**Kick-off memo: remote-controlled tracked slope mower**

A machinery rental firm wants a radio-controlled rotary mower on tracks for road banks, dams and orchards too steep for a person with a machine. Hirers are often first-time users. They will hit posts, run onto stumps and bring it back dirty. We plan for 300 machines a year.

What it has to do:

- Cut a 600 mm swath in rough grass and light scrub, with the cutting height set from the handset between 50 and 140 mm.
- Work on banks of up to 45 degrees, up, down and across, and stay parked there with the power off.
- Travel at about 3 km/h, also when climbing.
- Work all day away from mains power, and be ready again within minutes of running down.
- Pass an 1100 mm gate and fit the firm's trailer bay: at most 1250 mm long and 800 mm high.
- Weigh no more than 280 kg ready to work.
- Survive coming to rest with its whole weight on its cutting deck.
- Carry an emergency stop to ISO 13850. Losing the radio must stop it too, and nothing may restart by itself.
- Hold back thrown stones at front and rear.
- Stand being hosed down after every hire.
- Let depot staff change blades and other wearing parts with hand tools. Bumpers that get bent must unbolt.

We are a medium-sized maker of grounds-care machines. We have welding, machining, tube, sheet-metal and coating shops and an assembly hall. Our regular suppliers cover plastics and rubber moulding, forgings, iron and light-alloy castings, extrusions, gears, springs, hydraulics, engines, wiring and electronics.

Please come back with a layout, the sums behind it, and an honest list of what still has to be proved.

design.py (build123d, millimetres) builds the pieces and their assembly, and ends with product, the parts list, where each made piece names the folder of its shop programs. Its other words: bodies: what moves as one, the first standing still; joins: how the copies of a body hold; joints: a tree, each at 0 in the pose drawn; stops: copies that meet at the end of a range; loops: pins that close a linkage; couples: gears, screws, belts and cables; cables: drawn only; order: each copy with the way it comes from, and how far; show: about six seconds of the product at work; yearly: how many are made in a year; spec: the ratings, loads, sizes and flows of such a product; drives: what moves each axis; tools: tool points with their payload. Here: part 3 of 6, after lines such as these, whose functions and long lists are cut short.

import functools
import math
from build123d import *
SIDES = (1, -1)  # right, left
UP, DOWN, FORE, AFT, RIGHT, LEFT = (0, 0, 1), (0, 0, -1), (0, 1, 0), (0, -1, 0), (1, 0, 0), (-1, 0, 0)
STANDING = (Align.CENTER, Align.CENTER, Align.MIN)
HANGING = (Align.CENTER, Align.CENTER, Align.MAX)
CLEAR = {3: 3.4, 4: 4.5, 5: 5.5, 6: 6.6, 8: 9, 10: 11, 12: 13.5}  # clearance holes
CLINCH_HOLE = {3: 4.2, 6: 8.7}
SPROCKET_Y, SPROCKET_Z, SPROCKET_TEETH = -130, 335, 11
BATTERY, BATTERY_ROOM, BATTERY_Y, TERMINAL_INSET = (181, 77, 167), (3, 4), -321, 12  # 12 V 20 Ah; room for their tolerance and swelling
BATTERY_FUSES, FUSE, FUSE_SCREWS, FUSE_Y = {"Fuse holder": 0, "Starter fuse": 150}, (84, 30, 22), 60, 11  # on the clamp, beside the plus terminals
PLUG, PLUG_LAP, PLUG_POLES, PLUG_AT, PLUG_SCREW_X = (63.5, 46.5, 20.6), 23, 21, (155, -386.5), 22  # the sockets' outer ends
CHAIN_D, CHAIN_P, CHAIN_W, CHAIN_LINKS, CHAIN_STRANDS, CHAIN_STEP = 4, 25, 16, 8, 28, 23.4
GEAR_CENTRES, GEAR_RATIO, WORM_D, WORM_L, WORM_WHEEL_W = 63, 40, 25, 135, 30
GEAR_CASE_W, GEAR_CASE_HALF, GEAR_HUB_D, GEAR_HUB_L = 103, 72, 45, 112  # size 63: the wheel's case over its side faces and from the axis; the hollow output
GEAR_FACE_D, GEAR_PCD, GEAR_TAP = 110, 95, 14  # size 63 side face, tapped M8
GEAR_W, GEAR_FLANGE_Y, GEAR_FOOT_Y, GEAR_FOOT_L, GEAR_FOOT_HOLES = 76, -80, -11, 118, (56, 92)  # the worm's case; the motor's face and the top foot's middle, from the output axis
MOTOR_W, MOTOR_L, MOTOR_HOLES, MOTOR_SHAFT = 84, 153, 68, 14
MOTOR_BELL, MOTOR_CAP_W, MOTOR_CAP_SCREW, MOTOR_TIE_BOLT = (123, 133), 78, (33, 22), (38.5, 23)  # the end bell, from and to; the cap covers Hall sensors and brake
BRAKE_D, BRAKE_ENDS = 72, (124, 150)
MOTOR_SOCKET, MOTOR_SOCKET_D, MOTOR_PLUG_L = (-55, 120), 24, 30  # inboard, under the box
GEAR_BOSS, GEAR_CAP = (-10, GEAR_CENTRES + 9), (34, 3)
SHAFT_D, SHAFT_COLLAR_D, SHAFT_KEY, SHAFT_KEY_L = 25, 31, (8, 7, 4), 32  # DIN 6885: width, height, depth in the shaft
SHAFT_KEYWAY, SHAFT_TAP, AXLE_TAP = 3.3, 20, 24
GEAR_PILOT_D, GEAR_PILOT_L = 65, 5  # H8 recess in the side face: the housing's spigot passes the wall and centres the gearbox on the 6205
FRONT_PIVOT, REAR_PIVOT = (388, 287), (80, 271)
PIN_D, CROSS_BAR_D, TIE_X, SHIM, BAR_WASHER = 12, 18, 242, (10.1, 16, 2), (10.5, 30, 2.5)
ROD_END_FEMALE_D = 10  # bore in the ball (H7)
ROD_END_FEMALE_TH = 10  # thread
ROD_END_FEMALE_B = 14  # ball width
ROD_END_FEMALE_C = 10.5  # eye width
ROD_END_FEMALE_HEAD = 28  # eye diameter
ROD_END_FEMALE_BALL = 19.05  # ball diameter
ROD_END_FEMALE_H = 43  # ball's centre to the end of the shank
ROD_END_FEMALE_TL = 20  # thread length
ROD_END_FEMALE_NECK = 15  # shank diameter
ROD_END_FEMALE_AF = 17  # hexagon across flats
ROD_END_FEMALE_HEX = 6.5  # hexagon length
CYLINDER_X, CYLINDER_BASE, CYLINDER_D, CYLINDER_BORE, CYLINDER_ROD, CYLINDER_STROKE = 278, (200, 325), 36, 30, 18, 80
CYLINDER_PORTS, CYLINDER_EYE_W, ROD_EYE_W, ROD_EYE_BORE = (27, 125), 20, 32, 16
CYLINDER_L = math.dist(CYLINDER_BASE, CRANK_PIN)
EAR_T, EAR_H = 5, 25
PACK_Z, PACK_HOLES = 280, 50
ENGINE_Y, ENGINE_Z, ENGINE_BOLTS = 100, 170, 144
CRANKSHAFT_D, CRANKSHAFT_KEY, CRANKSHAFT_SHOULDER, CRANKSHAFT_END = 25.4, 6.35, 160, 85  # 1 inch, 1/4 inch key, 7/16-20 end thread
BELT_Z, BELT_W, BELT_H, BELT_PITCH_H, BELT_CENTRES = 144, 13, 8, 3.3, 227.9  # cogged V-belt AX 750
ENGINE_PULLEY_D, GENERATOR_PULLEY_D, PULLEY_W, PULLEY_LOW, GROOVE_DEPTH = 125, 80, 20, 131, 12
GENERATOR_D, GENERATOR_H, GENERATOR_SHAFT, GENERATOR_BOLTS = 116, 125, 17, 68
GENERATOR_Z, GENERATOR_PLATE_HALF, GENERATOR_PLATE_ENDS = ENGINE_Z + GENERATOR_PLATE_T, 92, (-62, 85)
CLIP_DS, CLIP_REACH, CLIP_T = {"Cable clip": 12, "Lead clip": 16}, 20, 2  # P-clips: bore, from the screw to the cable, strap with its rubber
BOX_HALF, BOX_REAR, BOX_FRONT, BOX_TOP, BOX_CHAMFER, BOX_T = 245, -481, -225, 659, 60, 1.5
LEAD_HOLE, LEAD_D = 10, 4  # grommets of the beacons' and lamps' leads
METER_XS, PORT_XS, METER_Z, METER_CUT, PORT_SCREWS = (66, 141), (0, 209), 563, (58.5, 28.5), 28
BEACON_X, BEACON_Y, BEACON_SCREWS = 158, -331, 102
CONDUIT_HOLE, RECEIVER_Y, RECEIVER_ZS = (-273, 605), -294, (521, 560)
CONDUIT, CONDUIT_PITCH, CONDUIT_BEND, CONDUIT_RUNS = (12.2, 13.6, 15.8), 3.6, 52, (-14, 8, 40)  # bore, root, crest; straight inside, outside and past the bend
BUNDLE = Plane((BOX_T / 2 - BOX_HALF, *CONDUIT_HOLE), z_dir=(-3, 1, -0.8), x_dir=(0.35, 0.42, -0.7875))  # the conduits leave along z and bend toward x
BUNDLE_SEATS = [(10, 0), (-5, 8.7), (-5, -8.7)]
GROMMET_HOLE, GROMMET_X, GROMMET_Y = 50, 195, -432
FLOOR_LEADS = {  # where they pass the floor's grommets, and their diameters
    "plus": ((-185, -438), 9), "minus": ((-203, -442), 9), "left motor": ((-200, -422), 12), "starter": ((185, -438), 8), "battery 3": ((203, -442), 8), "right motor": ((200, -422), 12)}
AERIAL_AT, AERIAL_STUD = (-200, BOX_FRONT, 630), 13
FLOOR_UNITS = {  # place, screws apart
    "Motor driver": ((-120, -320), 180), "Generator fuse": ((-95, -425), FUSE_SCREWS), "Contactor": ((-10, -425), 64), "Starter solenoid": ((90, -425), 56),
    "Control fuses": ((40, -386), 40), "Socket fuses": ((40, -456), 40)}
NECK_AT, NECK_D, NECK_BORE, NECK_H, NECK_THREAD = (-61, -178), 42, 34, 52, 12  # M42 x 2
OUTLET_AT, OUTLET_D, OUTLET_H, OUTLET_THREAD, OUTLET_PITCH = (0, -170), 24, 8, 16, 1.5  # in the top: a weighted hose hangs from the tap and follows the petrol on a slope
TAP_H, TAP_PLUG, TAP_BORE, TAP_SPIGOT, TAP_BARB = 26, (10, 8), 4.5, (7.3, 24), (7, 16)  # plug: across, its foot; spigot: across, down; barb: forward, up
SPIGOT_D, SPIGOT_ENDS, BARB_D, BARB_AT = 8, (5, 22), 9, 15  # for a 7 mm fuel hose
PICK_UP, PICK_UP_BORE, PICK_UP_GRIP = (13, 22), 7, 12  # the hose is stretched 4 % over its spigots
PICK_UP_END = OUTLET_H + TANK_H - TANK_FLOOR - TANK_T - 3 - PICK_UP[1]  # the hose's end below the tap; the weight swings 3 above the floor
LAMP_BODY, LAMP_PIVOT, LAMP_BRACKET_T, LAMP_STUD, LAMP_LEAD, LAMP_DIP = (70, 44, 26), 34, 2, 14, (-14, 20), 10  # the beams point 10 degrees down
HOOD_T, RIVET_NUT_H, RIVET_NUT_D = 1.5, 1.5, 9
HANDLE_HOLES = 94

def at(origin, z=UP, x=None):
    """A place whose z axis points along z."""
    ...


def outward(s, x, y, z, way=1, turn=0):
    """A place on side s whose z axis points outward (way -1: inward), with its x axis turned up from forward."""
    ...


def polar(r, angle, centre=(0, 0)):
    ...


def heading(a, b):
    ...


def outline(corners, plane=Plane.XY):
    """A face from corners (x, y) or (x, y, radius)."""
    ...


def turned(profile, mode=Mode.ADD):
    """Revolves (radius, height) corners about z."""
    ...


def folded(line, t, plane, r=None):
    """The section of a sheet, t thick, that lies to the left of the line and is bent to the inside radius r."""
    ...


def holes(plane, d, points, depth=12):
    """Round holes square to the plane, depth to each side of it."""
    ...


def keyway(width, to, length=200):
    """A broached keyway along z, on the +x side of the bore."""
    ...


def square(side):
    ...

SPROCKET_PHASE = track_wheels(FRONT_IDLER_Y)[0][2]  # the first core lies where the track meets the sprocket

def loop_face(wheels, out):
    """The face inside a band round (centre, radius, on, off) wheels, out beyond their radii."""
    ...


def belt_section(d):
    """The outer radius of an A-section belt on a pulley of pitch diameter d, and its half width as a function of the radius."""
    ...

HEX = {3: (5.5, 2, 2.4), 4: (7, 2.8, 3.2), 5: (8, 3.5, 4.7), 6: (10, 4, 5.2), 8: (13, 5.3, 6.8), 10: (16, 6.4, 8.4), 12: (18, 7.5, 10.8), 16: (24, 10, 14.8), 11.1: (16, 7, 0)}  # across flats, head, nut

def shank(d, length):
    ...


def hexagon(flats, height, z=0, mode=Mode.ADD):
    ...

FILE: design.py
@functools.cache
def hex_bolt(d, length):
    flats, head, _ = HEX[d]
    with BuildPart() as p:
        hexagon(flats, head)
        turned([(0, 0), (flats, 0), (flats, head - 0.3 * flats), (flats / 2 - 0.1, head), (0, head)], Mode.INTERSECT)
        shank(d, length)
    return p.part


@functools.cache
def cap_screw(d, length):
    r, key = {4: (3.5, 3), 5: (4.25, 4), 6: (5, 5), 8: (6.5, 6), 10: (8, 8), 12: (9, 10)}[d]
    with BuildPart() as p:
        turned([(0, 0), (r, 0), (r, 0.9 * d), (r - 0.1 * d, d), (0, d)])
        hexagon(key, d, 0.45 * d, Mode.SUBTRACT)
        shank(d, length)
    return p.part


@functools.cache
def button_screw(d, length):
    with BuildPart() as p:
        turned([(0, 0), (0.875 * d, 0), (0.875 * d, 0.1 * d), (0.6 * d, 0.55 * d, 0.3 * d), (0, 0.55 * d)])
        hexagon(0.6 * d, d, 0.2 * d, Mode.SUBTRACT)
        shank(d, length)
    return p.part


@functools.cache
def pan_screw(d, length):
    r, h = {3: (2.8, 2.4), 4: (4, 3.1), 5: (4.75, 3.7), 6: (6, 4.6)}[d]
    with BuildPart() as p:
        turned([(0, 0), (r, 0), (r, h, h / 2), (0, h)])
        with Locations((0, 0, h)):
            for turn in (0, 90):
                Box(d, d / 5, h, rotation=(0, 0, turn), mode=Mode.SUBTRACT)
        shank(d, length)
    return p.part


def sunk_screw(d, length, head):
    with BuildPart() as p:
        turned([(0, 0), (head / 2, 0), (0, -head / 2)])
        shank(d, length)
        hexagon(2 * d / 3, d, -0.36 * d, Mode.SUBTRACT)
    return p.part


@functools.cache
def nut(d, locking=False):
    flats, _, height = HEX[d]
    with BuildPart() as p:
        hexagon(flats, height)
        if locking:
            top = height + max(0.3 * d, 1.6)
            turned([(0, height), (0.47 * flats, height), (0.4 * flats, top), (0, top)])
        Cylinder(d / 2, 4 * height, mode=Mode.SUBTRACT)
    return p.part


@functools.cache
def ring(bore, outside, height):
    with BuildPart() as p:
        turned([(bore / 2, 0), (outside / 2, 0), (outside / 2, height), (bore / 2, height)])
    return p.part


def threaded_rod(d, length):
    with BuildPart() as p:
        shank(d, length)
    return p.part


def bearing_ring(size, outer):
    bore, outside, width = size
    split = bore + 0.32 * (outside - bore)
    return ring(split + 0.6, outside, width) if outer else ring(bore, split, width)


def revolved(profile):
    with BuildPart() as p:
        turned(profile)
    return p.part


def shoulder_screw(d, length, thread, thread_l, head, head_h):
    with BuildPart() as p:
        turned([(0, head_h), (head / 2, head_h), (head / 2, 0), (d / 2 - 0.03, 0), (d / 2 - 0.03, -length), (0, -length)])
        shank(thread, length + thread_l)
        hexagon(d / 2, head_h, head_h / 2, Mode.SUBTRACT)
    return p.part


def key(width, height, length):
    """It lies along z, with its floor on x = 0."""
    with BuildPart() as p:
        with BuildSketch(Plane.YZ):
            SlotOverall(length, width, rotation=90)
        extrude(amount=height)
    return p.part


def key_seat(width, length, floor, z):
    add(Location((floor, 0, z)) * key(width, 10, length), mode=Mode.SUBTRACT)


def make_chain(links):
    r, side = (CHAIN_W - CHAIN_D) / 2, (CHAIN_P + CHAIN_D) / 2 - (CHAIN_W - CHAIN_D) / 2
    with BuildPart() as link:
        with BuildLine(Plane.XZ):
            Line((-r, 0), (-r, side))
            ThreePointArc((-r, side), (0, side + r), (r, side))
            Line((r, side), (r, -side))
            ThreePointArc((r, -side), (0, -side - r), (-r, -side))
            Line((-r, -side), (-r, 0))
        with BuildSketch():
            with Locations((-r, 0)):
                Circle(CHAIN_D / 2)
        sweep()
    return Part([Location((0, 0, -CHAIN_P / 2 - k * (CHAIN_P - 0.02)), (0, 0, 90 * (k % 2))) * link.part.solid() for k in range(links)])


def make_rod_end_female_body():
    with BuildPart() as body:
        with Locations(Location((0, 0, 0), (90, 0, 0))):
            Cylinder(ROD_END_FEMALE_HEAD / 2, ROD_END_FEMALE_C)
        fillet(body.edges().filter_by(GeomType.CIRCLE), ROD_END_FEMALE_C * 0.15)
        with Locations((0, 0, -ROD_END_FEMALE_H)):
            Cylinder(ROD_END_FEMALE_NECK / 2, ROD_END_FEMALE_H - ROD_END_FEMALE_BALL / 4 - ROD_END_FEMALE_HEAD / 4, align=(Align.CENTER, Align.CENTER, Align.MIN))
        with BuildSketch(Plane.XY.offset(-ROD_END_FEMALE_H)):
            RegularPolygon(ROD_END_FEMALE_AF / 2, 6, major_radius=False)
        extrude(amount=ROD_END_FEMALE_HEX)
        with Locations((0, 0, -ROD_END_FEMALE_H)):
            Cylinder(ROD_END_FEMALE_TH / 2, ROD_END_FEMALE_TL, align=(Align.CENTER, Align.CENTER, Align.MIN), mode=Mode.SUBTRACT)  # tapped
        with Locations(Location((0, ROD_END_FEMALE_C / 2, 0), (90, 0, 0)), Location((0, -ROD_END_FEMALE_C / 2, 0), (90, 0, 0))):
            Cylinder(ROD_END_FEMALE_BALL * 0.35 + ROD_END_FEMALE_HEAD * 0.15, ROD_END_FEMALE_C * 0.1, mode=Mode.SUBTRACT)  # the race lies a little below the eye's faces
        Sphere(ROD_END_FEMALE_BALL / 2 + 0.03, mode=Mode.SUBTRACT)
    return body.part


def make_rod_end_female_ball():
    with BuildPart() as ball:
        Sphere(ROD_END_FEMALE_BALL / 2)
        Box(ROD_END_FEMALE_BALL, ROD_END_FEMALE_B, ROD_END_FEMALE_BALL, mode=Mode.INTERSECT)
        with Locations(Location((0, 0, 0), (90, 0, 0))):
            Cylinder(ROD_END_FEMALE_D / 2, ROD_END_FEMALE_B, mode=Mode.SUBTRACT)
    return ball.part


CLEVIS_GRIP = CYLINDER_EYE_W + 0.6 + 2 * EAR_T


def make_clevis_pin():
    r, g = PIN_D / 2 - 0.04, CLEVIS_GRIP + 0.1
    return revolved([(0, 3), (9, 3), (9, 0), (r, 0), (r, -g), (4.5, -g), (4.5, -g - 1.15), (r, -g - 1.15), (r, -g - 3), (r - 1, -g - 4), (0, -g - 4)])


def make_e_clip():
    with BuildPart() as p:
        add(ring(9, 18.5, 1.1))
        Box(10, 7.7, 5, align=(Align.MIN, Align.CENTER, Align.CENTER), mode=Mode.SUBTRACT)
    return p.part


def make_clinch_nut():
    r = CLINCH_HOLE[6] / 2
    return revolved([(3, -0.9), (r, -0.9), (r, 0), (5.5, 0), (5.5, 4), (3, 4)])


def make_weld_nut():
    with BuildPart() as p:
        Box(14, 14, 6.5, align=STANDING)
        holes(Plane.XY, 8, [(0, 0)])
    return p.part


def cable_clip(d):
    r = d / 2 + CLIP_T
    with BuildPart() as p:
        extrude(outline([(-8, -7, 5), (CLIP_REACH, -7), (CLIP_REACH, 7), (-8, 7, 5)]), amount=CLIP_T)
        with Locations(at((CLIP_REACH, 0, r), FORE)):
            Cylinder(r, 14)
            Cylinder(d / 2, 15, mode=Mode.SUBTRACT)
        holes(Plane.XY, CLEAR[6], [(0, 0)])
    return p.part


def grommet(hole, t, leads, plane=Plane.XY):
    """For a sheet t thick. Its membrane is pierced, square to the plane, for the leads (place, diameter), which it seals and holds."""
    r, lip = hole / 2, 2.5
    bore = r - 1.4 * lip
    with BuildPart() as p:
        turned([(0, 0), (bore, 0), (bore, -lip), (r + lip, -lip, lip / 2), (r + lip, 0), (r, 0), (r, t), (r + lip, t), (r + lip, t + lip, lip / 2), (bore, t + lip), (bore, t), (0, t)])
        for point, d in leads:
            holes(plane, d, [point])
    return p.part


def make_lead_grommet():
    bore, r, lip = LEAD_D / 2, LEAD_HOLE / 2, 1.2
    with BuildPart() as p:
        turned([(bore, -lip), (r + lip, -lip, lip / 2), (r + lip, 0), (r, 0), (r, BOX_T), (r + lip, BOX_T), (r + lip, BOX_T + lip, lip / 2), (bore, BOX_T + lip)])
    return p.part


def floor_grommet(s):
    return grommet(GROMMET_HOLE, BOX_T, [((x - s * GROMMET_X, y - GROMMET_Y), d) for (x, y), d in FLOOR_LEADS.values() if s * x > 0])


CONDUIT_GROMMET = outward(-1, BOX_HALF - BOX_T, *CONDUIT_HOLE)


def make_conduit_grommet():
    return grommet(GROMMET_HOLE, BOX_T, [(seat, CONDUIT[1]) for seat in BUNDLE_SEATS], plane=Plane(CONDUIT_GROMMET.inverse() * BUNDLE.location))


def conduit(radius):
    """Corrugated; along z, then a quarter turn toward x."""
    (bore, root, crest), (start, bend, tail) = CONDUIT, CONDUIT_RUNS
    with BuildPart() as p:
        with BuildLine(Plane.XZ) as line:
            FilletPolyline((0, start), (0, bend + radius), (radius + tail, bend + radius), radius=radius)
        path = line.wire()
        with BuildSketch(Plane.XY.offset(start)):
            Circle(root / 2)
            Circle(bore / 2, mode=Mode.SUBTRACT)
        sweep(path=path)
        with Locations(*[path.location_at((k + 0.5) * CONDUIT_PITCH / path.length) for k in range(int(path.length / CONDUIT_PITCH))]):
            add(ring((bore + root) / 2, crest, CONDUIT_PITCH / 2 - 0.1))
    return p.part


def make_cable_tie():
    def round_bundle(r):
        return loop_face([(seat, r, 120 * k - 60, 120 * k + 60) for k, seat in enumerate(BUNDLE_SEATS)], 0)

    with BuildPart() as p:
        extrude(round_bundle(CONDUIT[2] / 2 + 1.2), amount=2.4, both=True)
        with Locations((BUNDLE_SEATS[1][0] - CONDUIT[2] / 2 - 3, 0, 0)):
            Box(5, 7, 7)
        extrude(round_bundle(CONDUIT[2] / 2), amount=4, both=True, mode=Mode.SUBTRACT)
    return p.part


def make_rivet_nut():
    r = RIVET_NUT_D / 2
    return revolved([(3, RIVET_NUT_H), (r + 2, RIVET_NUT_H), (r + 2, 0), (r, 0), (r, -13), (3, -13)])


def make_star_knob():
    with BuildPart() as p:
        with BuildSketch(Plane.XY.offset(11)) as star:
            Circle(14.5)
            with PolarLocations(17, 6):
                Circle(5, mode=Mode.SUBTRACT)
            fillet(star.vertices(), 2)
        extrude(amount=10)
        Cone(8.5, 9.5, 11, align=STANDING)
        shank(6, 12)
    return p.part


def make_handle():
    a = HANDLE_HOLES / 2
    with BuildPart() as p:
        extrude(outline([(-a - 9, 0), (-a + 9, 0), (-a + 15, 21, 5), (a - 15, 21, 5), (a - 9, 0), (a + 9, 0), (a + 9, 12, 2), (a - 8, 29, 8), (-a + 8, 29, 8), (-a - 9, 12, 2)], Plane.XZ), amount=9, both=True)
        holes(Plane.XY, CLEAR[6], [(s * a, 0) for s in SIDES])
        holes(Plane.XY.offset(26), 11, [(s * a, 0) for s in SIDES], 20)
    return p.part


# ---------------------------------------------------------------- bought drives

def gearbox(s):
    """About the output axis, with the tapped side face toward side s."""
    half, wall, worm = GEAR_W / 2, GEAR_CASE_W / 2, Plane((0, GEAR_FLANGE_Y, GEAR_CENTRES), x_dir=RIGHT, z_dir=FORE)
    top, case, rear, front = GEAR_CENTRES + 36, GEAR_CASE_HALF, GEAR_FOOT_Y - GEAR_FOOT_L / 2, GEAR_FOOT_Y + GEAR_FOOT_L / 2
    pads, plug = [(u * GEAR_FOOT_HOLES[0] / 2, GEAR_FOOT_Y + v * GEAR_FOOT_HOLES[1] / 2) for u in SIDES for v in SIDES], (0, GEAR_FOOT_Y + 19)
    with BuildPart() as p:
        extrude(outline([(-case, -case, 8), (case, -case, 8), (case, 30, 8), (front - 6, GEAR_CENTRES), (front - 6, top, 4), (-case, top)], Plane.YZ), amount=half - 5, both=True)
        extrude(outline([(-half, rear), (half, rear), (half, front, 5), (-half, front, 5)], Plane.XY.offset(top - 7)), amount=8)  # the top foot
        extrude(outline([(u, v, 7) for u, v in ((-44, -44), (44, -44), (44, 44), (-44, 44))], worm), amount=11)  # motor flange
        with Locations(at((0, front - 6, GEAR_CENTRES), FORE)):
            Cylinder(28, 14, align=STANDING)  # end cover of the worm
        with Locations(at((0, 0, 0), (s, 0, 0))):
            Cylinder(GEAR_FACE_D / 2, GEAR_CASE_W)
        with Locations((0, GEAR_BOSS[0], top)):  # ribs from the boss to the foot and along the worm
            Box(GEAR_W - 2, 5, 30, align=HANGING)
        with Locations((0, GEAR_FOOT_Y - 3, GEAR_BOSS[1])):
            Box(GEAR_W - 2, GEAR_FOOT_L - 6, 5)
        with Locations(at((0, *GEAR_BOSS), (s, 0, 0))):
            Cylinder(21, GEAR_W + 2)
            with Locations((0, 0, half + 1)):
                Cylinder(GEAR_CAP[0] / 2, GEAR_CAP[1] + 1, align=HANGING, mode=Mode.SUBTRACT)
        with Locations(*[(*pad, top + 1) for pad in pads]):  # pads of the foot
            Box(18, 20, 3)
        with Locations((*plug, top + 1)):  # oil plug
            Cylinder(10, 2, align=STANDING)
        extrude(outline([polar(7, 60 * k, plug) for k in range(6)], Plane.XY.offset(top + 3)), amount=4)
        with Locations((0, GEAR_FOOT_Y - 33, top + 1)):  # rating plate
            Box(30, 40, 1.2)
        holes(Plane.XY.offset(top + 1), 8, pads, 6)
        with Locations(at((0, 0, 0), (s, 0, 0))):
            Cylinder(GEAR_CENTRES - WORM_D / 2 + 0.5, WORM_WHEEL_W + 0.4, mode=Mode.SUBTRACT)
            Cylinder(GEAR_HUB_D / 2 + 0.05, GEAR_CASE_W, mode=Mode.SUBTRACT)
            with Locations((0, 0, wall)):
                Cylinder(GEAR_PILOT_D / 2, GEAR_PILOT_L, align=HANGING, mode=Mode.SUBTRACT)
        with Locations(worm.location):
            Cylinder(14.05, 33, align=STANDING, mode=Mode.SUBTRACT)
            Cylinder(WORM_D / 2 + 0.05, WORM_L + 1, align=STANDING, mode=Mode.SUBTRACT)
        holes(worm, 6, square(MOTOR_HOLES), 11)
        holes(Plane.YZ.offset(s * wall), 8, square(GEAR_PCD / math.sqrt(2)), GEAR_TAP)
    return p.part


def make_worm_wheel():
    r, hub, rim, half, face = SHAFT_D / 2, GEAR_HUB_D / 2, GEAR_CENTRES - WORM_D / 2 - 0.5, GEAR_HUB_L / 2, WORM_WHEEL_W / 2
    with BuildPart() as p:
        turned([(r, -half), (hub, -half), (hub, -face), (rim, -face), (rim, face), (hub, face), (hub, half), (r, half)])
        keyway(SHAFT_KEY[0], r + SHAFT_KEYWAY)
    return p.part


def make_worm():
    r = MOTOR_SHAFT / 2
    with BuildPart() as p:
        turned([(r, -0.2), (14, -0.2), (14, -32.8), (WORM_D / 2, -32.8), (WORM_D / 2, -WORM_L), (0, -WORM_L), (0, -31), (r, -31)])
        keyway(5, r + 2.3, 62)
    return p.part


def on_corners(point):
    return [polar(math.hypot(*point), heading((0, 0), point) + 90 * k) for k in range(4)]


def motor_plug_nose():
    with BuildPart() as p:
        turned([(0, 0), (8.5, 0), (8.5, -14), (7.5, -15), (0, -15)])
        with Locations((0, 8, 0)):  # key
            Box(3, 4, 12, align=HANGING)
    return p.part


def make_motor_plug():
    with BuildPart() as p:
        turned([(0, 0), (MOTOR_SOCKET_D / 2, 0), (MOTOR_SOCKET_D / 2, 14, 2), (8, MOTOR_PLUG_L), (0, MOTOR_PLUG_L)])
        add(motor_plug_nose())
    return p.part


def make_motor_cap_screw():
    """Its head; the shank lies within the motor."""
    with BuildPart() as p:
        turned([(0, 0), (3.3, 0), (3.3, 3.4, 1), (0, 3.4)])
        hexagon(2.5, 2, 1.4, Mode.SUBTRACT)
    return p.part


def make_motor_case():
    half, corner = MOTOR_W / 2, MOTOR_HOLES / 2
    with BuildPart() as p:
        with BuildSketch():
            RectangleRounded(MOTOR_W, MOTOR_W, 7)
        extrude(amount=10)
        with BuildSketch(Plane.XY.offset(10)):  # ribbed extrusion, with its corners open for the screws
            Rectangle(MOTOR_W - 1, MOTOR_W - 1)
            with Locations(*square(2 * corner + 4)):
                Circle(10.5, mode=Mode.SUBTRACT)
            with PolarLocations(half, 4):
                with GridLocations(0, 7, 1, 7):
                    Rectangle(8, 3.5, mode=Mode.SUBTRACT)
            Circle(half + 6.5, mode=Mode.INTERSECT)
        extrude(amount=MOTOR_BELL[0] - 10)
        with BuildSketch(Plane.XY.offset(MOTOR_BELL[0])):  # end bell
            RectangleRounded(MOTOR_W, MOTOR_W, 4)
            with Locations(*square(2 * corner + 6)):
                Circle(11, mode=Mode.SUBTRACT)
        extrude(amount=MOTOR_BELL[1] - MOTOR_BELL[0])
        with BuildSketch(Plane.XY.offset(MOTOR_BELL[1])):  # cap
            Rectangle(MOTOR_CAP_W, MOTOR_CAP_W)
            with Locations(*square(2 * corner + 6)):
                Circle(12, mode=Mode.SUBTRACT)
            with Locations(*on_corners(MOTOR_TIE_BOLT)):
                Circle(4, mode=Mode.SUBTRACT)
        extrude(amount=MOTOR_L - MOTOR_BELL[1])
        fillet(p.faces().sort_by(Axis.Z)[-1].edges().filter_by(GeomType.LINE).sort_by(SortBy.LENGTH)[-4:], 1.5)
        x, face = MOTOR_SOCKET
        with Locations((x, 0, face)):  # angled socket
            Cylinder(MOTOR_SOCKET_D / 2, 42, align=HANGING)
            add(motor_plug_nose(), mode=Mode.SUBTRACT)
        with Locations((x, 0, face - 30)):
            Box(-x - half + 5, 20, 20, align=(Align.MIN, Align.CENTER, Align.CENTER))
        (a, b), brake = BRAKE_ENDS, BRAKE_D / 2
        turned([(0, 0), (8.55, 0), (8.55, 18), (22.5, 18), (22.5, 114), (8.55, 114), (8.55, a), (brake, a), (brake, b), (0, b)], Mode.SUBTRACT)
        holes(Plane.XY, CLEAR[6], square(MOTOR_HOLES), 10)
    return p.part


def make_motor_rotor():
    r = MOTOR_SHAFT / 2
    with BuildPart() as p:
        turned([(0, -30), (r - 0.5, -30), (r, -29.5), (r, -0.2), (8.5, -0.2), (8.5, 18.2), (22, 18.2), (22, 113.8), (8.5, 113.8), (8.5, BRAKE_ENDS[1] - 2), (0, BRAKE_ENDS[1] - 2)])
        key_seat(5, 22, r - 3, -16)
    return p.part


CYLINDER_INSIDE = (27, 27 + 20 + CYLINDER_STROKE)  # the piston is 20 long
CYLINDER_END, PORT_H = 166, 24


def make_cylinder_barrel():
    """The base pin lies along z, the rod along x."""
    (a, b), r = CYLINDER_INSIDE, CYLINDER_D / 2
    with BuildPart() as p:
        revolve(outline([(17, 0), (17, r - 2), (19, r), (132, r), (132, r + 1.5), (CYLINDER_END - 2, r + 1.5), (CYLINDER_END, r - 0.5), (CYLINDER_END, 0)]), Axis.X)
        Cylinder(13, CYLINDER_EYE_W)
        Box(18, 26, CYLINDER_EYE_W, align=(Align.MIN, Align.CENTER, Align.CENTER))
        with Locations(*[at((x + 3 * s, PORT_H, 0), FORE) for x, s in zip(CYLINDER_PORTS, SIDES)]):
            Cylinder(9, 12, align=HANGING)
            Cylinder(4.85, 7, align=HANGING, mode=Mode.SUBTRACT)  # G 1/8
            Cylinder(2, 12, align=HANGING, mode=Mode.SUBTRACT)
        revolve(outline([(a, 0), (a, CYLINDER_BORE / 2), (b, CYLINDER_BORE / 2), (b, CYLINDER_ROD / 2 + 0.03), (CYLINDER_END, CYLINDER_ROD / 2 + 0.03), (CYLINDER_END, 0)]), Axis.X, mode=Mode.SUBTRACT)
        Cylinder(PIN_D / 2, 40, mode=Mode.SUBTRACT)
    return p.part


def make_cylinder_rod():
    a, r = CYLINDER_INSIDE[0], CYLINDER_ROD / 2
    with BuildPart() as p:
        revolve(outline([(a, 0), (a, CYLINDER_BORE / 2 - 0.03), (a + 20, CYLINDER_BORE / 2 - 0.03), (a + 20, r), (CYLINDER_L - 20, r), (CYLINDER_L - 20, 0)]), Axis.X)
    return p.part


def make_cylinder_eye():
    with BuildPart() as p:
        extrude(outline([(-20, -14), (15, -14, 10), (15, 14, 10), (-20, 14)]), amount=ROD_EYE_W / 2, both=True)
        Cylinder(ROD_EYE_BORE / 2, 40, mode=Mode.SUBTRACT)
    return p.part


FITTING_RISES, FITTING_L = (75, 60), 42  # at the cylinder's base, at its gland


def fitting_end(rise):
    return Location((12, 0, 7), (0, 90 - rise, 0)) * Location((0, 0, FITTING_L))


def banjo_fitting(rise):
    with BuildPart() as p:
        turned([(0, -6), (4.85, -6), (4.85, 0), (9, 0, 2), (9, 14, 2), (0, 14)])
        hexagon(14, 5, 14)
        with Locations((0, 0, 7)):
            Cylinder(4.5, 12, rotation=(0, 90, 0), align=STANDING)
        with Locations((12, 0, 7)):
            Sphere(4.8)
        with Locations(fitting_end(rise)):
            Cylinder(4.5, FITTING_L, align=HANGING)
            Cylinder(8, 26, align=HANGING)  # crimped ferrule
    return p.part


PACK_PORTS = [(s * x, PACK_Z + z) for s in SIDES for x, z in ((14, 14), (26, -12))]


def make_power_pack():
    """Motor, valve block and tank in line; the block's back lies on y = 0."""
    with BuildPart() as p:
        Box(80, 70, 70, align=(Align.CENTER, Align.MAX, Align.CENTER))
        for s, length, r in ((-1, 165, 33), (1, 175, 34)):
            add(at((0, -36, 0), (s, 0, 0)) * revolved([(0, 0), (r, 0), (r, length, 8), (0, length)]))
        with Locations((140, -36, 30)):  # filler
            Cylinder(10, 9, align=STANDING)
        with Locations((-180, -36, 0)):  # reversing contactor, on the motor's end
            Box(44, 56, 56)
        with Locations(*[at((x, -70, z - PACK_Z), AFT) for x, z in PACK_PORTS]):
            Cylinder(8, 14, align=STANDING)
        with Locations(*[at((s * PACK_HOLES / 2, 0, 0), FORE) for s in SIDES]):
            Cylinder(4, 17, align=HANGING, mode=Mode.SUBTRACT)
    return p.part


# The engine, about its crankshaft, with its mounting face on z = 0
BLOCK_H, SHROUD_TOP, FAN_R = 190, 278, 77
STARTER_AT, STARTER_ZS, DIPSTICK_AT, OIL_CAP_Z = (172, -30), (154, 200), (142, -78), 240  # the starter's housing, from and to
SHROUD_LEVELS = ((BLOCK_H, 141, 232, 104), (226, 139, 222, 103), (250, 130, 188, 99), (253, 121, 176, 91), (270, 113, 152, 80), (SHROUD_TOP, 101, 122, 56))  # height, radius, nose, its half width
SILENCER, SILENCER_AT, SILENCER_R = (80, 150, 96), (161, 113, 120), 18
WIRE_D, WIRE_GAP, WIRE_PITCH = 2.5, 5, 22  # of its guard


def make_engine_block():
    with BuildPart() as p:
        turned([(0, 0), (118, 0), (122, 14), (112, 20), (120, 84), (127, 84), (127, 96), (120, 96), (112, BLOCK_H - 12), (138, BLOCK_H - 6), (138, BLOCK_H), (0, BLOCK_H)])
        extrude(outline([(-50, 90), (50, 90), (50, 212, 6), (-50, 212, 6)], Plane.XY.offset(66)), amount=BLOCK_H - 66)
        with Locations(*[(0, y, 122) for y in range(128, 210, 10)]):  # cooling fins
            Box(136, 3, 132)
        extrude(outline([(-42, 78, 12), (42, 78, 12), (42, 168, 12), (-42, 168, 12)], Plane.XZ.offset(-210)), amount=-28)  # rocker cover
        low, high = STARTER_ZS
        with Locations((*STARTER_AT, low)):  # the starter's housing, with a lug and a screw
            Cylinder(33, high - low, align=STANDING)
            with Locations((*polar(34, -40), 0)):
                Cylinder(9, high - low - 14, align=STANDING)
                Cylinder(5, high - low - 9, align=STANDING)
        extrude(outline([(100, -56), (STARTER_AT[0], -56), (STARTER_AT[0], -6), (100, -6)], Plane.XY.offset(low)), amount=BLOCK_H - low)
        with Locations((*DIPSTICK_AT, 40)):  # the filler tube's foot
            Cylinder(14, 30, align=STANDING)
        extrude(outline([(84, -60), (136, -88), (148, -68), (95, -39)], Plane.XY.offset(40)), amount=26)
        turned([(0, 0), (17.55, 0), (17.55, 40), (62, 40), (62, 130), (17.55, 130), (17.55, BLOCK_H), (0, BLOCK_H)], Mode.SUBTRACT)
        holes(Plane.XY, 8, square(ENGINE_BOLTS), 26)
    return p.part


def make_crankshaft():
    r, shoulder, end = CRANKSHAFT_D / 2, CRANKSHAFT_SHOULDER - ENGINE_Z, CRANKSHAFT_END - ENGINE_Z
    with BuildPart() as p:
        turned([(5.55, end), (r - 1, end), (r, end + 1), (r, shoulder), (17.5, shoulder), (17.5, 40.2), (58, 40.2), (58, 129.8), (17.5, 129.8), (17.5, BLOCK_H + 3),
                (96, BLOCK_H + 3), (96, BLOCK_H + 48), (20, BLOCK_H + 48), (20, SHROUD_TOP - 8), (0, SHROUD_TOP - 8), (0, end + 32), (5.55, end + 32)])
        key_seat(CRANKSHAFT_KEY, 60, r - 3.5, end + 40)
    return p.part


def shroud_outline(z, r, nose, half):
    """Round over the flywheel, and waisted into a square nose over the cylinder."""
    waist = math.sqrt(r ** 2 - half ** 2)
    corners = [(half, waist), (half, nose), (-half, nose), (-half, waist)]
    face = Face(Wire([Edge.make_three_point_arc(corners[-1], (0, -r), corners[0])] + [Edge.make_line(a, b) for a, b in zip(corners, corners[1:])]))
    for k, corner in enumerate(corners):
        face = face.fillet_2d(24 if k % 3 else 20, [face.vertices().sort_by_distance((*corner, 0))[0]])
    return Plane.XY.offset(z) * face

def make_engine_shroud():
    (x, y), low, rim = STARTER_AT, STARTER_ZS[1], SHROUD_LEVELS[0][1]
    hump = lambda z, reach, half: outline([(96, y - half - 6), (x + reach, y - half, half - 2), (x + reach, y + half, half - 2), (96, y + half + 14)], Plane.XY.offset(z))
    with BuildPart() as p:
        loft([shroud_outline(*level) for level in SHROUD_LEVELS], ruled=True)
        revolve(outline([(rim - 2.5, BLOCK_H - 32), (rim, BLOCK_H - 32), (rim, BLOCK_H), (rim - 2.5, BLOCK_H)], Plane.XZ.rotated((0, 0, 175))), Axis.Z, 158)  # apron
        loft([hump(*level) for level in ((low, 36, 36), (232, 35, 35), (234, 32, 32), (246, 24, 27), (256, -34, 18))], ruled=True)  # over the starter's pinion
        with Locations((*DIPSTICK_AT, OIL_CAP_Z - 14)):  # room for the fingers round the oil cap
            Cone(24, 32, 50, align=STANDING, mode=Mode.SUBTRACT)
            Cylinder(12, 80, mode=Mode.SUBTRACT)
        extrude(outline([(-44, 128, 8), (44, 128, 8), (62, 240), (-62, 240)], Plane.XY.offset(262)), amount=20, mode=Mode.SUBTRACT)  # a step in the nose
        with Locations(*[(u, 205, 250) for u in range(-48, 49, 16)]):  # louvres
            Box(6, 30, 36, mode=Mode.SUBTRACT)
        turned([(0, BLOCK_H), (104, BLOCK_H), (104, 248), (FAN_R, 262), (FAN_R, SHROUD_TOP), (0, SHROUD_TOP)], Mode.SUBTRACT)
    return p.part


def make_shroud_bracket():
    """It carries the shroud's nose on the cylinder."""
    with BuildPart() as p:
        extrude(outline([(50, 112), (122, 112, 6), (122, 134, 6), (114, 142), (114, 190), (120, 196, 4), (120, 210, 4), (50, 210)], Plane.XY.offset(BLOCK_H)), amount=-2)
        with Locations((114, 122, BLOCK_H), (113, 202, BLOCK_H)):
            Cylinder(6, 1.5, align=STANDING)
            Cylinder(4.5, 6, align=STANDING)
        add(make_engine_block(), mode=Mode.SUBTRACT)
    return p.part


def make_fan_ring():
    a, b, z = FAN_R + 5, FAN_R + 18, SHROUD_TOP
    return revolved([(a, z), (b, z), (b - 1, z + 5, 2), (a + 8, z + 5), (a + 7, z + 3.5), (a + 6, z + 3.5), (a + 5, z + 5), (a, z + 5, 1)])


def make_fan_grille():
    with BuildPart() as p:
        with BuildSketch(Plane.XY.offset(SHROUD_TOP)):
            Circle(FAN_R + 5)
            Circle(FAN_R - 2, mode=Mode.SUBTRACT)
            for r in range(FAN_R - 7, 20, -7):
                Circle(r)
                Circle(r - 2, mode=Mode.SUBTRACT)
        extrude(amount=3)
        with BuildSketch(Plane.XY.offset(SHROUD_TOP)):
            Circle(18)
            with PolarLocations(FAN_R / 2 + 2, 16):
                Rectangle(FAN_R - 2, 2.5)
        extrude(amount=5)
    return p.part


def make_starter():
    return revolved([(0, 0), (31, 0), (31, 52), (29, 54), (29, 88, 14), (0, 88)])


def make_filler_tube():
    return ring(18, 24, OIL_CAP_Z - 70)


def make_oil_cap():
    with BuildPart() as p:
        turned([(0, 0), (22, 0), (22, 16, 3), (0, 16)])
        with PolarLocations(23, 20):
            Cylinder(1.8, 40, mode=Mode.SUBTRACT)
    return p.part


def silencer_box(grow):
    with BuildPart() as p:
        Box(*[side + 2 * grow for side in SILENCER])
        fillet(p.edges(), SILENCER_R + grow)
    return Location(SILENCER_AT) * p.part


def make_silencer():
    (_, long, high), (x, y, z) = SILENCER, SILENCER_AT
    with BuildPart() as p:
        add(silencer_box(0))
        with BuildSketch(Plane.YZ.offset(x + WIRE_PITCH / 2)):  # the seam of its two shells
            with Locations((y, z)):
                RectangleRounded(long + 2 * WIRE_GAP, high + 2 * WIRE_GAP, SILENCER_R + WIRE_GAP)
        extrude(amount=1, both=True)
        with Locations((50, 168, 122)):  # exhaust pipe
            Cylinder(14, 85, rotation=(0, 90, 0), align=STANDING)
        add(make_engine_block(), mode=Mode.SUBTRACT)
    return p.part.solids().sort_by(SortBy.VOLUME)[-1]


def make_silencer_guard():
    """A cage of wires, welded to the seam and open toward the engine."""
    wide, long, high = SILENCER
    with BuildPart() as p:
        for plane, steps, sides in ((Plane.XZ, (-2.5, -1.5, -0.5, 0.5, 1.5, 2.5), (wide, high)), (Plane.XY, (-1.3, 0, 1.3), (wide, long)), (Plane.YZ, (-0.9, 0, 0.9), (long, high))):
            with BuildSketch(*[Plane(SILENCER_AT, plane.x_dir, plane.z_dir).offset(step * WIRE_PITCH) for step in steps]):
                for grow, mode in ((WIRE_GAP + WIRE_D, Mode.ADD), (WIRE_GAP, Mode.SUBTRACT)):
                    RectangleRounded(sides[0] + 2 * grow, sides[1] + 2 * grow, SILENCER_R + grow, mode=mode)
            extrude(amount=WIRE_D / 2, both=True)
        split(bisect_by=Plane.YZ.offset(SILENCER_AT[0] - wide / 2 + 12))
    return p.part


def make_air_cleaner():
    low, seam, top = 150, 196, 272
    plan = lambda grow: [(-208 - grow, -6 - grow, 14), (-146 + grow, -6 - grow, 8), (-128 + grow, 176 + grow, 8), (-208 - grow, 176 + grow, 14)]
    with BuildPart() as p:
        extrude(outline(plan(0), Plane.XY.offset(low)), amount=top - low)
        fillet(p.faces().sort_by(Axis.Z)[-1].edges(), 7)
        extrude(outline([(130, top), (178, top - 26), (178, top)], Plane.YZ.offset(-120)), amount=-100, mode=Mode.SUBTRACT)
        extrude(outline(plan(2), Plane.XY.offset(seam)), amount=5)  # the lid's rim
        extrude(outline([(-194, 14, 10), (-158, 14, 10), (-148, 116, 10), (-194, 116, 10)], Plane.XY.offset(top)), amount=-8, mode=Mode.SUBTRACT)
        with Locations(*[(-175, y, top - 8) for y in (38, 92)]):  # the lid's wing screws lie in its recess
            Cylinder(11, 4, align=STANDING)
            Box(5, 26, 10, align=STANDING)
        with Locations((-68, 153, 162)):  # carburettor
            Cylinder(20, 70, rotation=(0, -90, 0), align=STANDING)
    return p.part


def make_generator_case():
    r = GENERATOR_D / 2
    with BuildPart() as p:
        turned([(12.05, 0), (r, 0), (r, GENERATOR_H - 12), (r - 12, GENERATOR_H), (0, GENERATOR_H), (0, 100), (36, 100), (36, 24), (12.05, 24)])
        with Locations((0, 0, 70)):
            with PolarLocations(r, 20):
                Box(8, 7, 70, mode=Mode.SUBTRACT)
        holes(Plane.XY, 8, square(GENERATOR_BOLTS), 20)
    return p.part


def make_generator_rotor():
    r, shoulder, end = GENERATOR_SHAFT / 2, CRANKSHAFT_SHOULDER - GENERATOR_Z, PULLEY_LOW + 1 - GENERATOR_Z
    with BuildPart() as p:
        turned([(4, end), (r, end), (r, shoulder), (12, shoulder), (12, 24.2), (35.5, 24.2), (35.5, 99.8), (0, 99.8), (0, end + 22), (4, end + 22)])
        key_seat(5, 25, r - 3, end + 14)
    return p.part


def make_v_belt():
    a, b = ENGINE_PULLEY_D / 2, GENERATOR_PULLEY_D / 2
    off = math.degrees(math.asin((a - b) / BELT_CENTRES))
    top, half = belt_section(ENGINE_PULLEY_D)
    path = loop_face([((0, 0), a, -off, 180 + off), ((0, -BELT_CENTRES), b, 180 + off, 360 - off)], 0).outer_wire()
    with BuildPart() as p:
        low = top - BELT_H
        sweep(outline([(top, -half(top)), (top, half(top)), (low, half(low)), (low, -half(low))], Plane.XZ.rotated((0, 0, -off))), path)
    return p.part


# ---------------------------------------------------------------- bought electrics

def make_battery():
    length, width, height = BATTERY
    with BuildPart() as p:
        Box(length, width, height, align=STANDING)
        fillet(p.edges().filter_by(Axis.Z), 3)
        with Locations(*[(s * (length / 2 - TERMINAL_INSET), 9 - width / 2, height) for s in SIDES]):
            Box(26, 20, 28, mode=Mode.SUBTRACT)
        with Locations(*[(s * (length / 2 - TERMINAL_INSET), 10 - width / 2, height - 14) for s in SIDES]):
            Box(12, 2, 12, align=STANDING)  # terminal tabs
    return p.part


def make_isolator_plate():
    with BuildPart() as p:
        with BuildSketch():
            RectangleRounded(64, 64, 4)
        extrude(amount=6)
        Cylinder(11, 10, align=HANGING)
        Cylinder(5.05, 13, mode=Mode.SUBTRACT)
    return p.part


def make_isolator_knob():
    with BuildPart() as p:
        turned([(0, -6), (5, -6), (5, 6.1), (27, 6.1), (27, 22, 2), (22, 22), (22, 13), (0, 13)])
        with Locations((0, 0, 16)):
            with PolarLocations(33, 10):
                Cylinder(7.5, 30, mode=Mode.SUBTRACT)
        extrude(outline([(-33, -5, 2), (10, -7, 5), (10, 7, 5), (-33, 5, 2)], Plane.XY.offset(12)), amount=21)
    return p.part


def make_isolator_switch():
    with BuildPart() as p:
        with Locations((0, 0, -BOX_T)):
            Cylinder(16, 10, align=HANGING)
        with Locations((0, 0, -12)):
            Box(58, 48, 52, align=HANGING)
        Cylinder(11, 10.5, align=HANGING, mode=Mode.SUBTRACT)
    return p.part


PANEL_PUSH_BUTTON_BARREL = 19  # barrel thread, major diameter
PANEL_PUSH_BUTTON_HEAD = 22  # head diameter
PANEL_PUSH_BUTTON_HEAD_H = 2  # head height
PANEL_PUSH_BUTTON_BUTTON = 14.5  # button diameter
PANEL_PUSH_BUTTON_RAISE = 0.3  # how far the button stands above the head
PANEL_PUSH_BUTTON_TRAVEL = 2.5  # button travel
PANEL_PUSH_BUTTON_THREAD_L = 16  # threaded length behind the panel's front
PANEL_PUSH_BUTTON_DEPTH = 30  # depth behind the panel's front, without the tabs
PANEL_PUSH_BUTTON_TABS = [[-4.75, 0], [0, 0], [4.75, 0]]  # tabs' places, x and y
PANEL_PUSH_BUTTON_TAB_L = 7  # tab length
PANEL_PUSH_BUTTON_NUT = 22  # nut across flats
PANEL_PUSH_BUTTON_PANEL = 2  # panel thickness for which the nut is drawn
PANEL_PUSH_BUTTON_RING = []  # diameter of the light ring, on lit sizes


def make_panel_push_button_body():
    with BuildPart() as body:
        with Locations((0, 0, PANEL_PUSH_BUTTON_HEAD_H / 2)):
            Cylinder(PANEL_PUSH_BUTTON_HEAD / 2, PANEL_PUSH_BUTTON_HEAD_H)
        chamfer(body.edges().sort_by(Axis.Z)[-1], 0.8)
        with Locations((0, 0, -PANEL_PUSH_BUTTON_THREAD_L / 2)):
            Cylinder(PANEL_PUSH_BUTTON_BARREL / 2, PANEL_PUSH_BUTTON_THREAD_L)
        with Locations((0, 0, -PANEL_PUSH_BUTTON_DEPTH / 2)):
            Cylinder(PANEL_PUSH_BUTTON_BARREL / 2 - 1, PANEL_PUSH_BUTTON_DEPTH)  # plastic switch block
        with Locations(*[(x, y, -PANEL_PUSH_BUTTON_DEPTH - PANEL_PUSH_BUTTON_TAB_L / 2) for x, y in PANEL_PUSH_BUTTON_TABS]):
            Box(0.5, 2.2 if PANEL_PUSH_BUTTON_BARREL < 14 else 2.8, PANEL_PUSH_BUTTON_TAB_L)
        with Locations(*[Location((x, y, -PANEL_PUSH_BUTTON_DEPTH - PANEL_PUSH_BUTTON_TAB_L + 2), (0, 90, 0)) for x, y in PANEL_PUSH_BUTTON_TABS]):
            Cylinder(0.6, 1, mode=Mode.SUBTRACT)
        for ring in PANEL_PUSH_BUTTON_RING:  # light ring round the button
            with Locations((0, 0, PANEL_PUSH_BUTTON_HEAD_H)):
                Cylinder(ring / 2, 0.5, mode=Mode.SUBTRACT)
        with Locations((0, 0, PANEL_PUSH_BUTTON_HEAD_H - 2.6 - PANEL_PUSH_BUTTON_TRAVEL)):
            Cylinder(PANEL_PUSH_BUTTON_BUTTON / 2 + 0.1, 9, align=(Align.CENTER, Align.CENTER, Align.MIN), mode=Mode.SUBTRACT)
    return body.part


def make_panel_push_button_button():
    with BuildPart() as button:
        with Locations((0, 0, PANEL_PUSH_BUTTON_HEAD_H - 2.5)):
            Cylinder(PANEL_PUSH_BUTTON_BUTTON / 2, 2.5 + PANEL_PUSH_BUTTON_RAISE, align=(Align.CENTER, Align.CENTER, Align.MIN))
        fillet(button.edges().sort_by(Axis.Z)[-1], 0.25)
    return button.part


def make_panel_push_button_nut():
    with BuildPart() as nut:
        with BuildSketch(Plane.XY.offset(-PANEL_PUSH_BUTTON_PANEL)):
            RegularPolygon(PANEL_PUSH_BUTTON_NUT / 2, 6, major_radius=False)
            Circle(PANEL_PUSH_BUTTON_BARREL / 2 + 0.04, mode=Mode.SUBTRACT)
        extrude(amount=-3)
    return nut.part


STOP_TRAVEL = 4


def make_stop_body():
    return revolved([(0, -13), (11, -13), (11, 0), (14.75, 0), (14.75, 10, 1.2), (9.15, 10), (9.15, 3 - STOP_TRAVEL), (0, 3 - STOP_TRAVEL)])


def make_stop_head():
    return revolved([(0, 3), (9.1, 3), (9.1, 17), (17.5, 17, 1), (17.5, 29, 6), (0, 29)])


def make_stop_contacts():
    with BuildPart() as p:
        with Locations((0, 0, -BOX_T)):
            Cylinder(14.5, 12, align=HANGING)
        with Locations((0, 0, -14)):
            Box(29, 38, 33, align=HANGING)
        Cylinder(11, 13.5, align=HANGING, mode=Mode.SUBTRACT)
    return p.part


def make_meter():
    w, h = METER_CUT[0] - 0.3, METER_CUT[1] - 0.3
    with BuildPart() as p:
        with BuildSketch():
            RectangleRounded(61.5, 33.5, 3)
        extrude(amount=2)
        Box(w, h, 12, align=HANGING)
        for s in SIDES:  # snap arms
            extrude(outline([(s * (w / 2 - 1), -BOX_T), (s * (w / 2 + 0.65), -BOX_T), (s * (w / 2 - 1), -11)], Plane.XZ), amount=4, both=True)
        with Locations((-4, 0, 2)):
            Box(36, 15, 1, mode=Mode.SUBTRACT)
        holes(Plane.XY.offset(2), 5, [(22, s * 5) for s in SIDES], 0.6)
    return p.part


def make_meter_display():
    with BuildPart() as p:
        with Locations((-4, 0, 1.5)):
            Box(36, 15, 0.4, align=STANDING)
    return p.part


def make_charging_port():
    with BuildPart() as p:
        extrude(outline([(-19, -4, 3), (-10, -10, 2), (10, -10, 2), (19, -4, 3), (19, 4, 3), (10, 10, 2), (-10, 10, 2), (-19, 4, 3)]), amount=3)
        Box(19, 17, 8, align=STANDING)  # dust cap
        with Locations((0, 11, 5)):
            Cylinder(2.8, 17, rotation=(0, 90, 0))
        Box(16, 9, 14, align=HANGING)
        holes(Plane.XY, CLEAR[3], [(s * PORT_SCREWS / 2, 0) for s in SIDES])
    return p.part


def make_beacon_base():
    with BuildPart() as p:
        with BuildSketch():
            RectangleRounded(BEACON_SCREWS + 20, 62, 20)
            RectangleRounded(80, 80, 2)
        extrude(amount=2)
        Cylinder(32, 10, align=STANDING)
        holes(Plane.XY, CLEAR[5], [(s * BEACON_SCREWS / 2, 0) for s in SIDES])
        holes(Plane.XY, 20, [(0, 0)], 5)
    return p.part


def make_beacon_lens():
    ribs = [(31 - k * 0.6 - 0.9 * (j % 2), 10 + 6 * k + 3 * j) for k in range(3) for j in range(2)]
    return revolved([(0, 10), *ribs, (29, 28), (26, 40, 8), (0, 42)])


def make_beacon_guard():
    side, height, wire, across, high = 76, 48, 1.8, 7, 4
    step, rise = (side - wire) / across, height / high
    with BuildPart() as p:
        with Locations((0, 0, 2)):
            Box(side, side, height, align=STANDING)
            Box(side - 2 * wire, side - 2 * wire, height - wire, align=STANDING, mode=Mode.SUBTRACT)
        with GridLocations(step, step, across, across):
            Box(step - wire, step - wire, 3 * height, mode=Mode.SUBTRACT)
        for turn in (0, 90):
            with Locations(*[Location((0, 0, 2 + k * rise), turn) * Location(((j - (across - 1) / 2) * step, 0, 0)) for j in range(across) for k in range(high)]):
                Box(step - wire, side + 2, rise - wire, align=STANDING, mode=Mode.SUBTRACT)
    return p.part


def make_work_lamp():
    wide, high, deep = LAMP_BODY
    with BuildPart() as p:
        with BuildSketch():
            RectangleRounded(wide, high, 8)
        extrude(amount=deep / 2, both=True)
        for s in SIDES:
            holes(Plane.YZ.offset(s * wide / 2), 6, [(0, 0)], 14)
    return p.part


def make_lamp_bracket():
    t, half = LAMP_BRACKET_T, LAMP_BODY[0] / 2 + LAMP_BRACKET_T
    with BuildPart() as p:
        extrude(folded([(-half, LAMP_PIVOT + 10), (-half, 0), (half, 0), (half, LAMP_PIVOT + 10)], t, Plane.XZ), amount=11, both=True)
        holes(Plane.YZ, CLEAR[6], [(0, LAMP_PIVOT)], half)
        shank(8, LAMP_STUD)
    return p.part


def make_lamp_lens():
    with BuildPart() as p:
        with BuildSketch(Plane.XY.offset(LAMP_BODY[2] / 2)):
            RectangleRounded(LAMP_BODY[0] - 8, LAMP_BODY[1] - 8, 5)
        extrude(amount=2)
    return p.part


def unit_holes(name):
    return [(s * (FUSE_SCREWS if name in BATTERY_FUSES else FLOOR_UNITS[name][1]) / 2, 0) for s in SIDES]


def unit_screws(name):
    holes(Plane.XY, 5, unit_holes(name), 11.5)


def make_motor_driver():
    with BuildPart() as p:
        Box(200, 115, 52, align=STANDING)
        with Locations((0, 12, 52)):
            with GridLocations(12, 0, 15, 1):
                Box(7, 92, 24, mode=Mode.SUBTRACT)
        with Locations((0, -46, 52)):  # supply and phase terminals
            with GridLocations(22, 0, 8, 1):
                Cylinder(5, 9, align=STANDING)
        unit_screws("Motor driver")
    return p.part


def coil_switch(name, d, height):
    with BuildPart() as p:
        with BuildSketch():
            SlotOverall(FLOOR_UNITS[name][1] + 14, 22)
        extrude(amount=12)
        Cylinder(d / 2, height - 16, align=STANDING)
        with Locations((0, 0, height - 16)):
            Box(d + 6, d - 6, 16, align=STANDING)
        with Locations(*[(s * 14, 0, height) for s in SIDES]):
            Cylinder(4, 16, align=STANDING)
        unit_screws(name)
    return p.part


def fuse_holder(name):
    """Its cover shuts in both studs."""
    with BuildPart() as p:
        Box(*FUSE, align=STANDING)
        chamfer(p.faces().sort_by(Axis.Z)[-1].edges(), 2)
        unit_screws(name)
    return p.part


def battery_plug_nose(grip=0):
    """One corner is cut off as its key."""
    wide, high = PLUG[1] / 2 - 2, PLUG[2] / 2 - 2 + grip
    with BuildPart() as p:
        extrude(outline([(-wide, -high), (wide, -high), (wide, high - 5), (wide - 5, high), (-wide, high)], Plane.YZ.offset(PLUG[0])), amount=-PLUG_LAP)
        chamfer(p.faces().sort_by(Axis.X)[0].edges(), 1)
    return p.part


def make_battery_socket():
    """From its leads' end along x."""
    with BuildPart() as p:
        Box(*PLUG, align=(Align.MIN, Align.CENTER, Align.CENTER))
        add(battery_plug_nose(), mode=Mode.SUBTRACT)
        holes(Plane.XY, CLEAR[4], [(PLUG_SCREW_X, u * PLUG_POLES / 2) for u in SIDES])
    return p.part


def make_battery_plug():
    with BuildPart() as p:
        with Locations((PLUG[0], 0, 0)):
            Box(PLUG[0] - PLUG_LAP, PLUG[1], PLUG[2] - 1, align=(Align.MIN, Align.CENTER, Align.CENTER))
        add(battery_plug_nose(0.03))
    return p.part


def blade_fuses(name):
    with BuildPart() as p:
        Box(56, 20, 24, align=STANDING)
        with Locations(*[(s * 5, 0, 24) for s in SIDES]):  # two blade fuses
            Box(5, 19, 8, align=STANDING)
        unit_screws(name)
    return p.part


HOSE_WALL, TAP_OUTLET = 2, at((0, *TAP_BARB), FORE)


def make_fuel_tap():
    (root, tip), neck, barb, (spigot, down), (plug, foot) = SPIGOT_ENDS, SPIGOT_D / 2, BARB_D / 2, TAP_SPIGOT, TAP_PLUG
    with BuildPart() as p:
        turned([(0, -down), (spigot / 2 - 0.5, -down), (spigot / 2, 1 - down), (spigot / 2, -OUTLET_H), (OUTLET_THREAD / 2, -OUTLET_H), (OUTLET_THREAD / 2, 0), (9, 0), (9, TAP_H), (0, TAP_H)])
        hexagon(21, 6)
        add(TAP_OUTLET * revolved([(0, -3), (5.5, -3), (5.5, root), (neck, root), (neck, BARB_AT), (barb, BARB_AT), (barb, BARB_AT + 1), (3.4, tip), (0, tip)]))
        turned([(0, -down), (TAP_BORE / 2, -down), (TAP_BORE / 2, foot), (plug / 2 + 0.02, foot), (plug / 2 + 0.02, TAP_H), (0, TAP_H)], Mode.SUBTRACT)
        holes(Plane(TAP_OUTLET).offset(tip / 2), TAP_BORE, [(0, 0)], tip / 2 + TAP_BARB[0] / 2)
    return p.part


def make_tap_lever():
    plug, foot = TAP_PLUG
    with BuildPart() as p:
        with BuildSketch(Plane.XY.offset(TAP_H + 0.1)):
            Circle(8)
            SlotCenterPoint((0, -12), (0, 0), 8)
        extrude(amount=4)
        turned([(TAP_BORE / 2, foot + 0.05), (plug / 2, foot + 0.05), (plug / 2, TAP_H + 1), (0, TAP_H + 1), (0, TAP_BARB[1] + 3), (TAP_BORE / 2, TAP_BARB[1] + 3)])
        holes(Plane(TAP_OUTLET), TAP_BORE, [(0, 0)], TAP_BARB[0])
    return p.part


def make_pick_up_hose():
    a, top = PICK_UP_BORE / 2, PICK_UP_GRIP - TAP_SPIGOT[1]
    return revolved([(a, top), (a + 1.5, top), (a + 1.5, -PICK_UP_END), (a, -PICK_UP_END)])


def make_pick_up_weight():
    (d, length), spigot, bore = PICK_UP, TAP_SPIGOT[0] / 2, TAP_BORE / 2
    with BuildPart() as p:
        turned([(bore, PICK_UP_GRIP), (spigot - 0.5, PICK_UP_GRIP), (spigot, PICK_UP_GRIP - 1), (spigot, 0), (d / 2, 0), (d / 2, -length, 2), (bore, -length)])
        holes(Plane.YZ, TAP_BORE, [(0, 6 - length)])
    return p.part


def make_hose_end():
    """The fuel hose where it lies on the tap's barb."""
    (root, tip), neck, barb = SPIGOT_ENDS, SPIGOT_D / 2, BARB_D / 2
    return revolved([(neck, root), (neck + HOSE_WALL, root), (neck + HOSE_WALL, BARB_AT), (barb + HOSE_WALL, BARB_AT + 1), (3.5 + HOSE_WALL, tip), (3.4, tip), (barb, BARB_AT + 1), (barb, BARB_AT), (neck, BARB_AT)])


def make_hose_clip():
    r = SPIGOT_D / 2 + HOSE_WALL - 0.3
    with BuildPart() as p:
        Cylinder(r + 0.8, 7, align=STANDING)
        with Locations((0, r + 1.5, 0)):  # the pinched ear
            Box(6, 4, 7, align=STANDING)
        Cylinder(r, 20, mode=Mode.SUBTRACT)
    return p.part


def make_receiver():
    with BuildPart() as p:
        Box(30, 52, 16, align=STANDING)
        holes(Plane.XY, 4, [(0, s * (RECEIVER_ZS[1] - RECEIVER_ZS[0]) / 2) for s in SIDES], 10)
    return p.part


def make_aerial():
    return revolved([(0, -AERIAL_STUD), (4, -AERIAL_STUD), (4, 0), (12, 0), (11, 10, 3), (0, 10)])


def make_fuel_cap():
    with BuildPart() as p:
        turned([(NECK_D / 2, -NECK_THREAD), (30, -NECK_THREAD), (30, 4, 3), (0, 7), (0, -18), (9, -18, 2), (9, 0), (NECK_D / 2, 0)])  # with the valve's cage
        extrude(outline([(-27, 2), (27, 2), (22, 14, 4), (-22, 14, 4)], Plane.XZ), amount=5, both=True)
    return p.part


# ---------------------------------------------------------------- places of the copies: right side first

def both(places):
    return [place for s in SIDES for place in places(s)]


def lifted(places, z, flip=False):
    return [place * Location((0, 0, z), (180 * flip, 0, 0)) for place in places]


def bolted(name, places, grip=None, washer=0):
    """Screws at places on the work's face, with washers of that thickness, and nuts behind the grip."""
    return {f"{name} screw": lifted(places, washer), **({f"{name} washer": places} if washer else {}), **({f"{name} nut": lifted(places, -grip, True)} if grip else {})}


def on_axle(x, way=1, turn=0):
    return both(lambda s: [outward(s, x, SPROCKET_Y, SPROCKET_Z, way, SPROCKET_PHASE + turn)])


def on_cranks(x, way=1, turn=0, pivots=(FRONT_PIVOT, REAR_PIVOT)):
    return both(lambda s: [outward(s, x, *pivot, way, turn) for pivot in pivots])


def on_engine(z, way=UP, x=0, y=0):
    return [at((x, ENGINE_Y + y, z), way)]
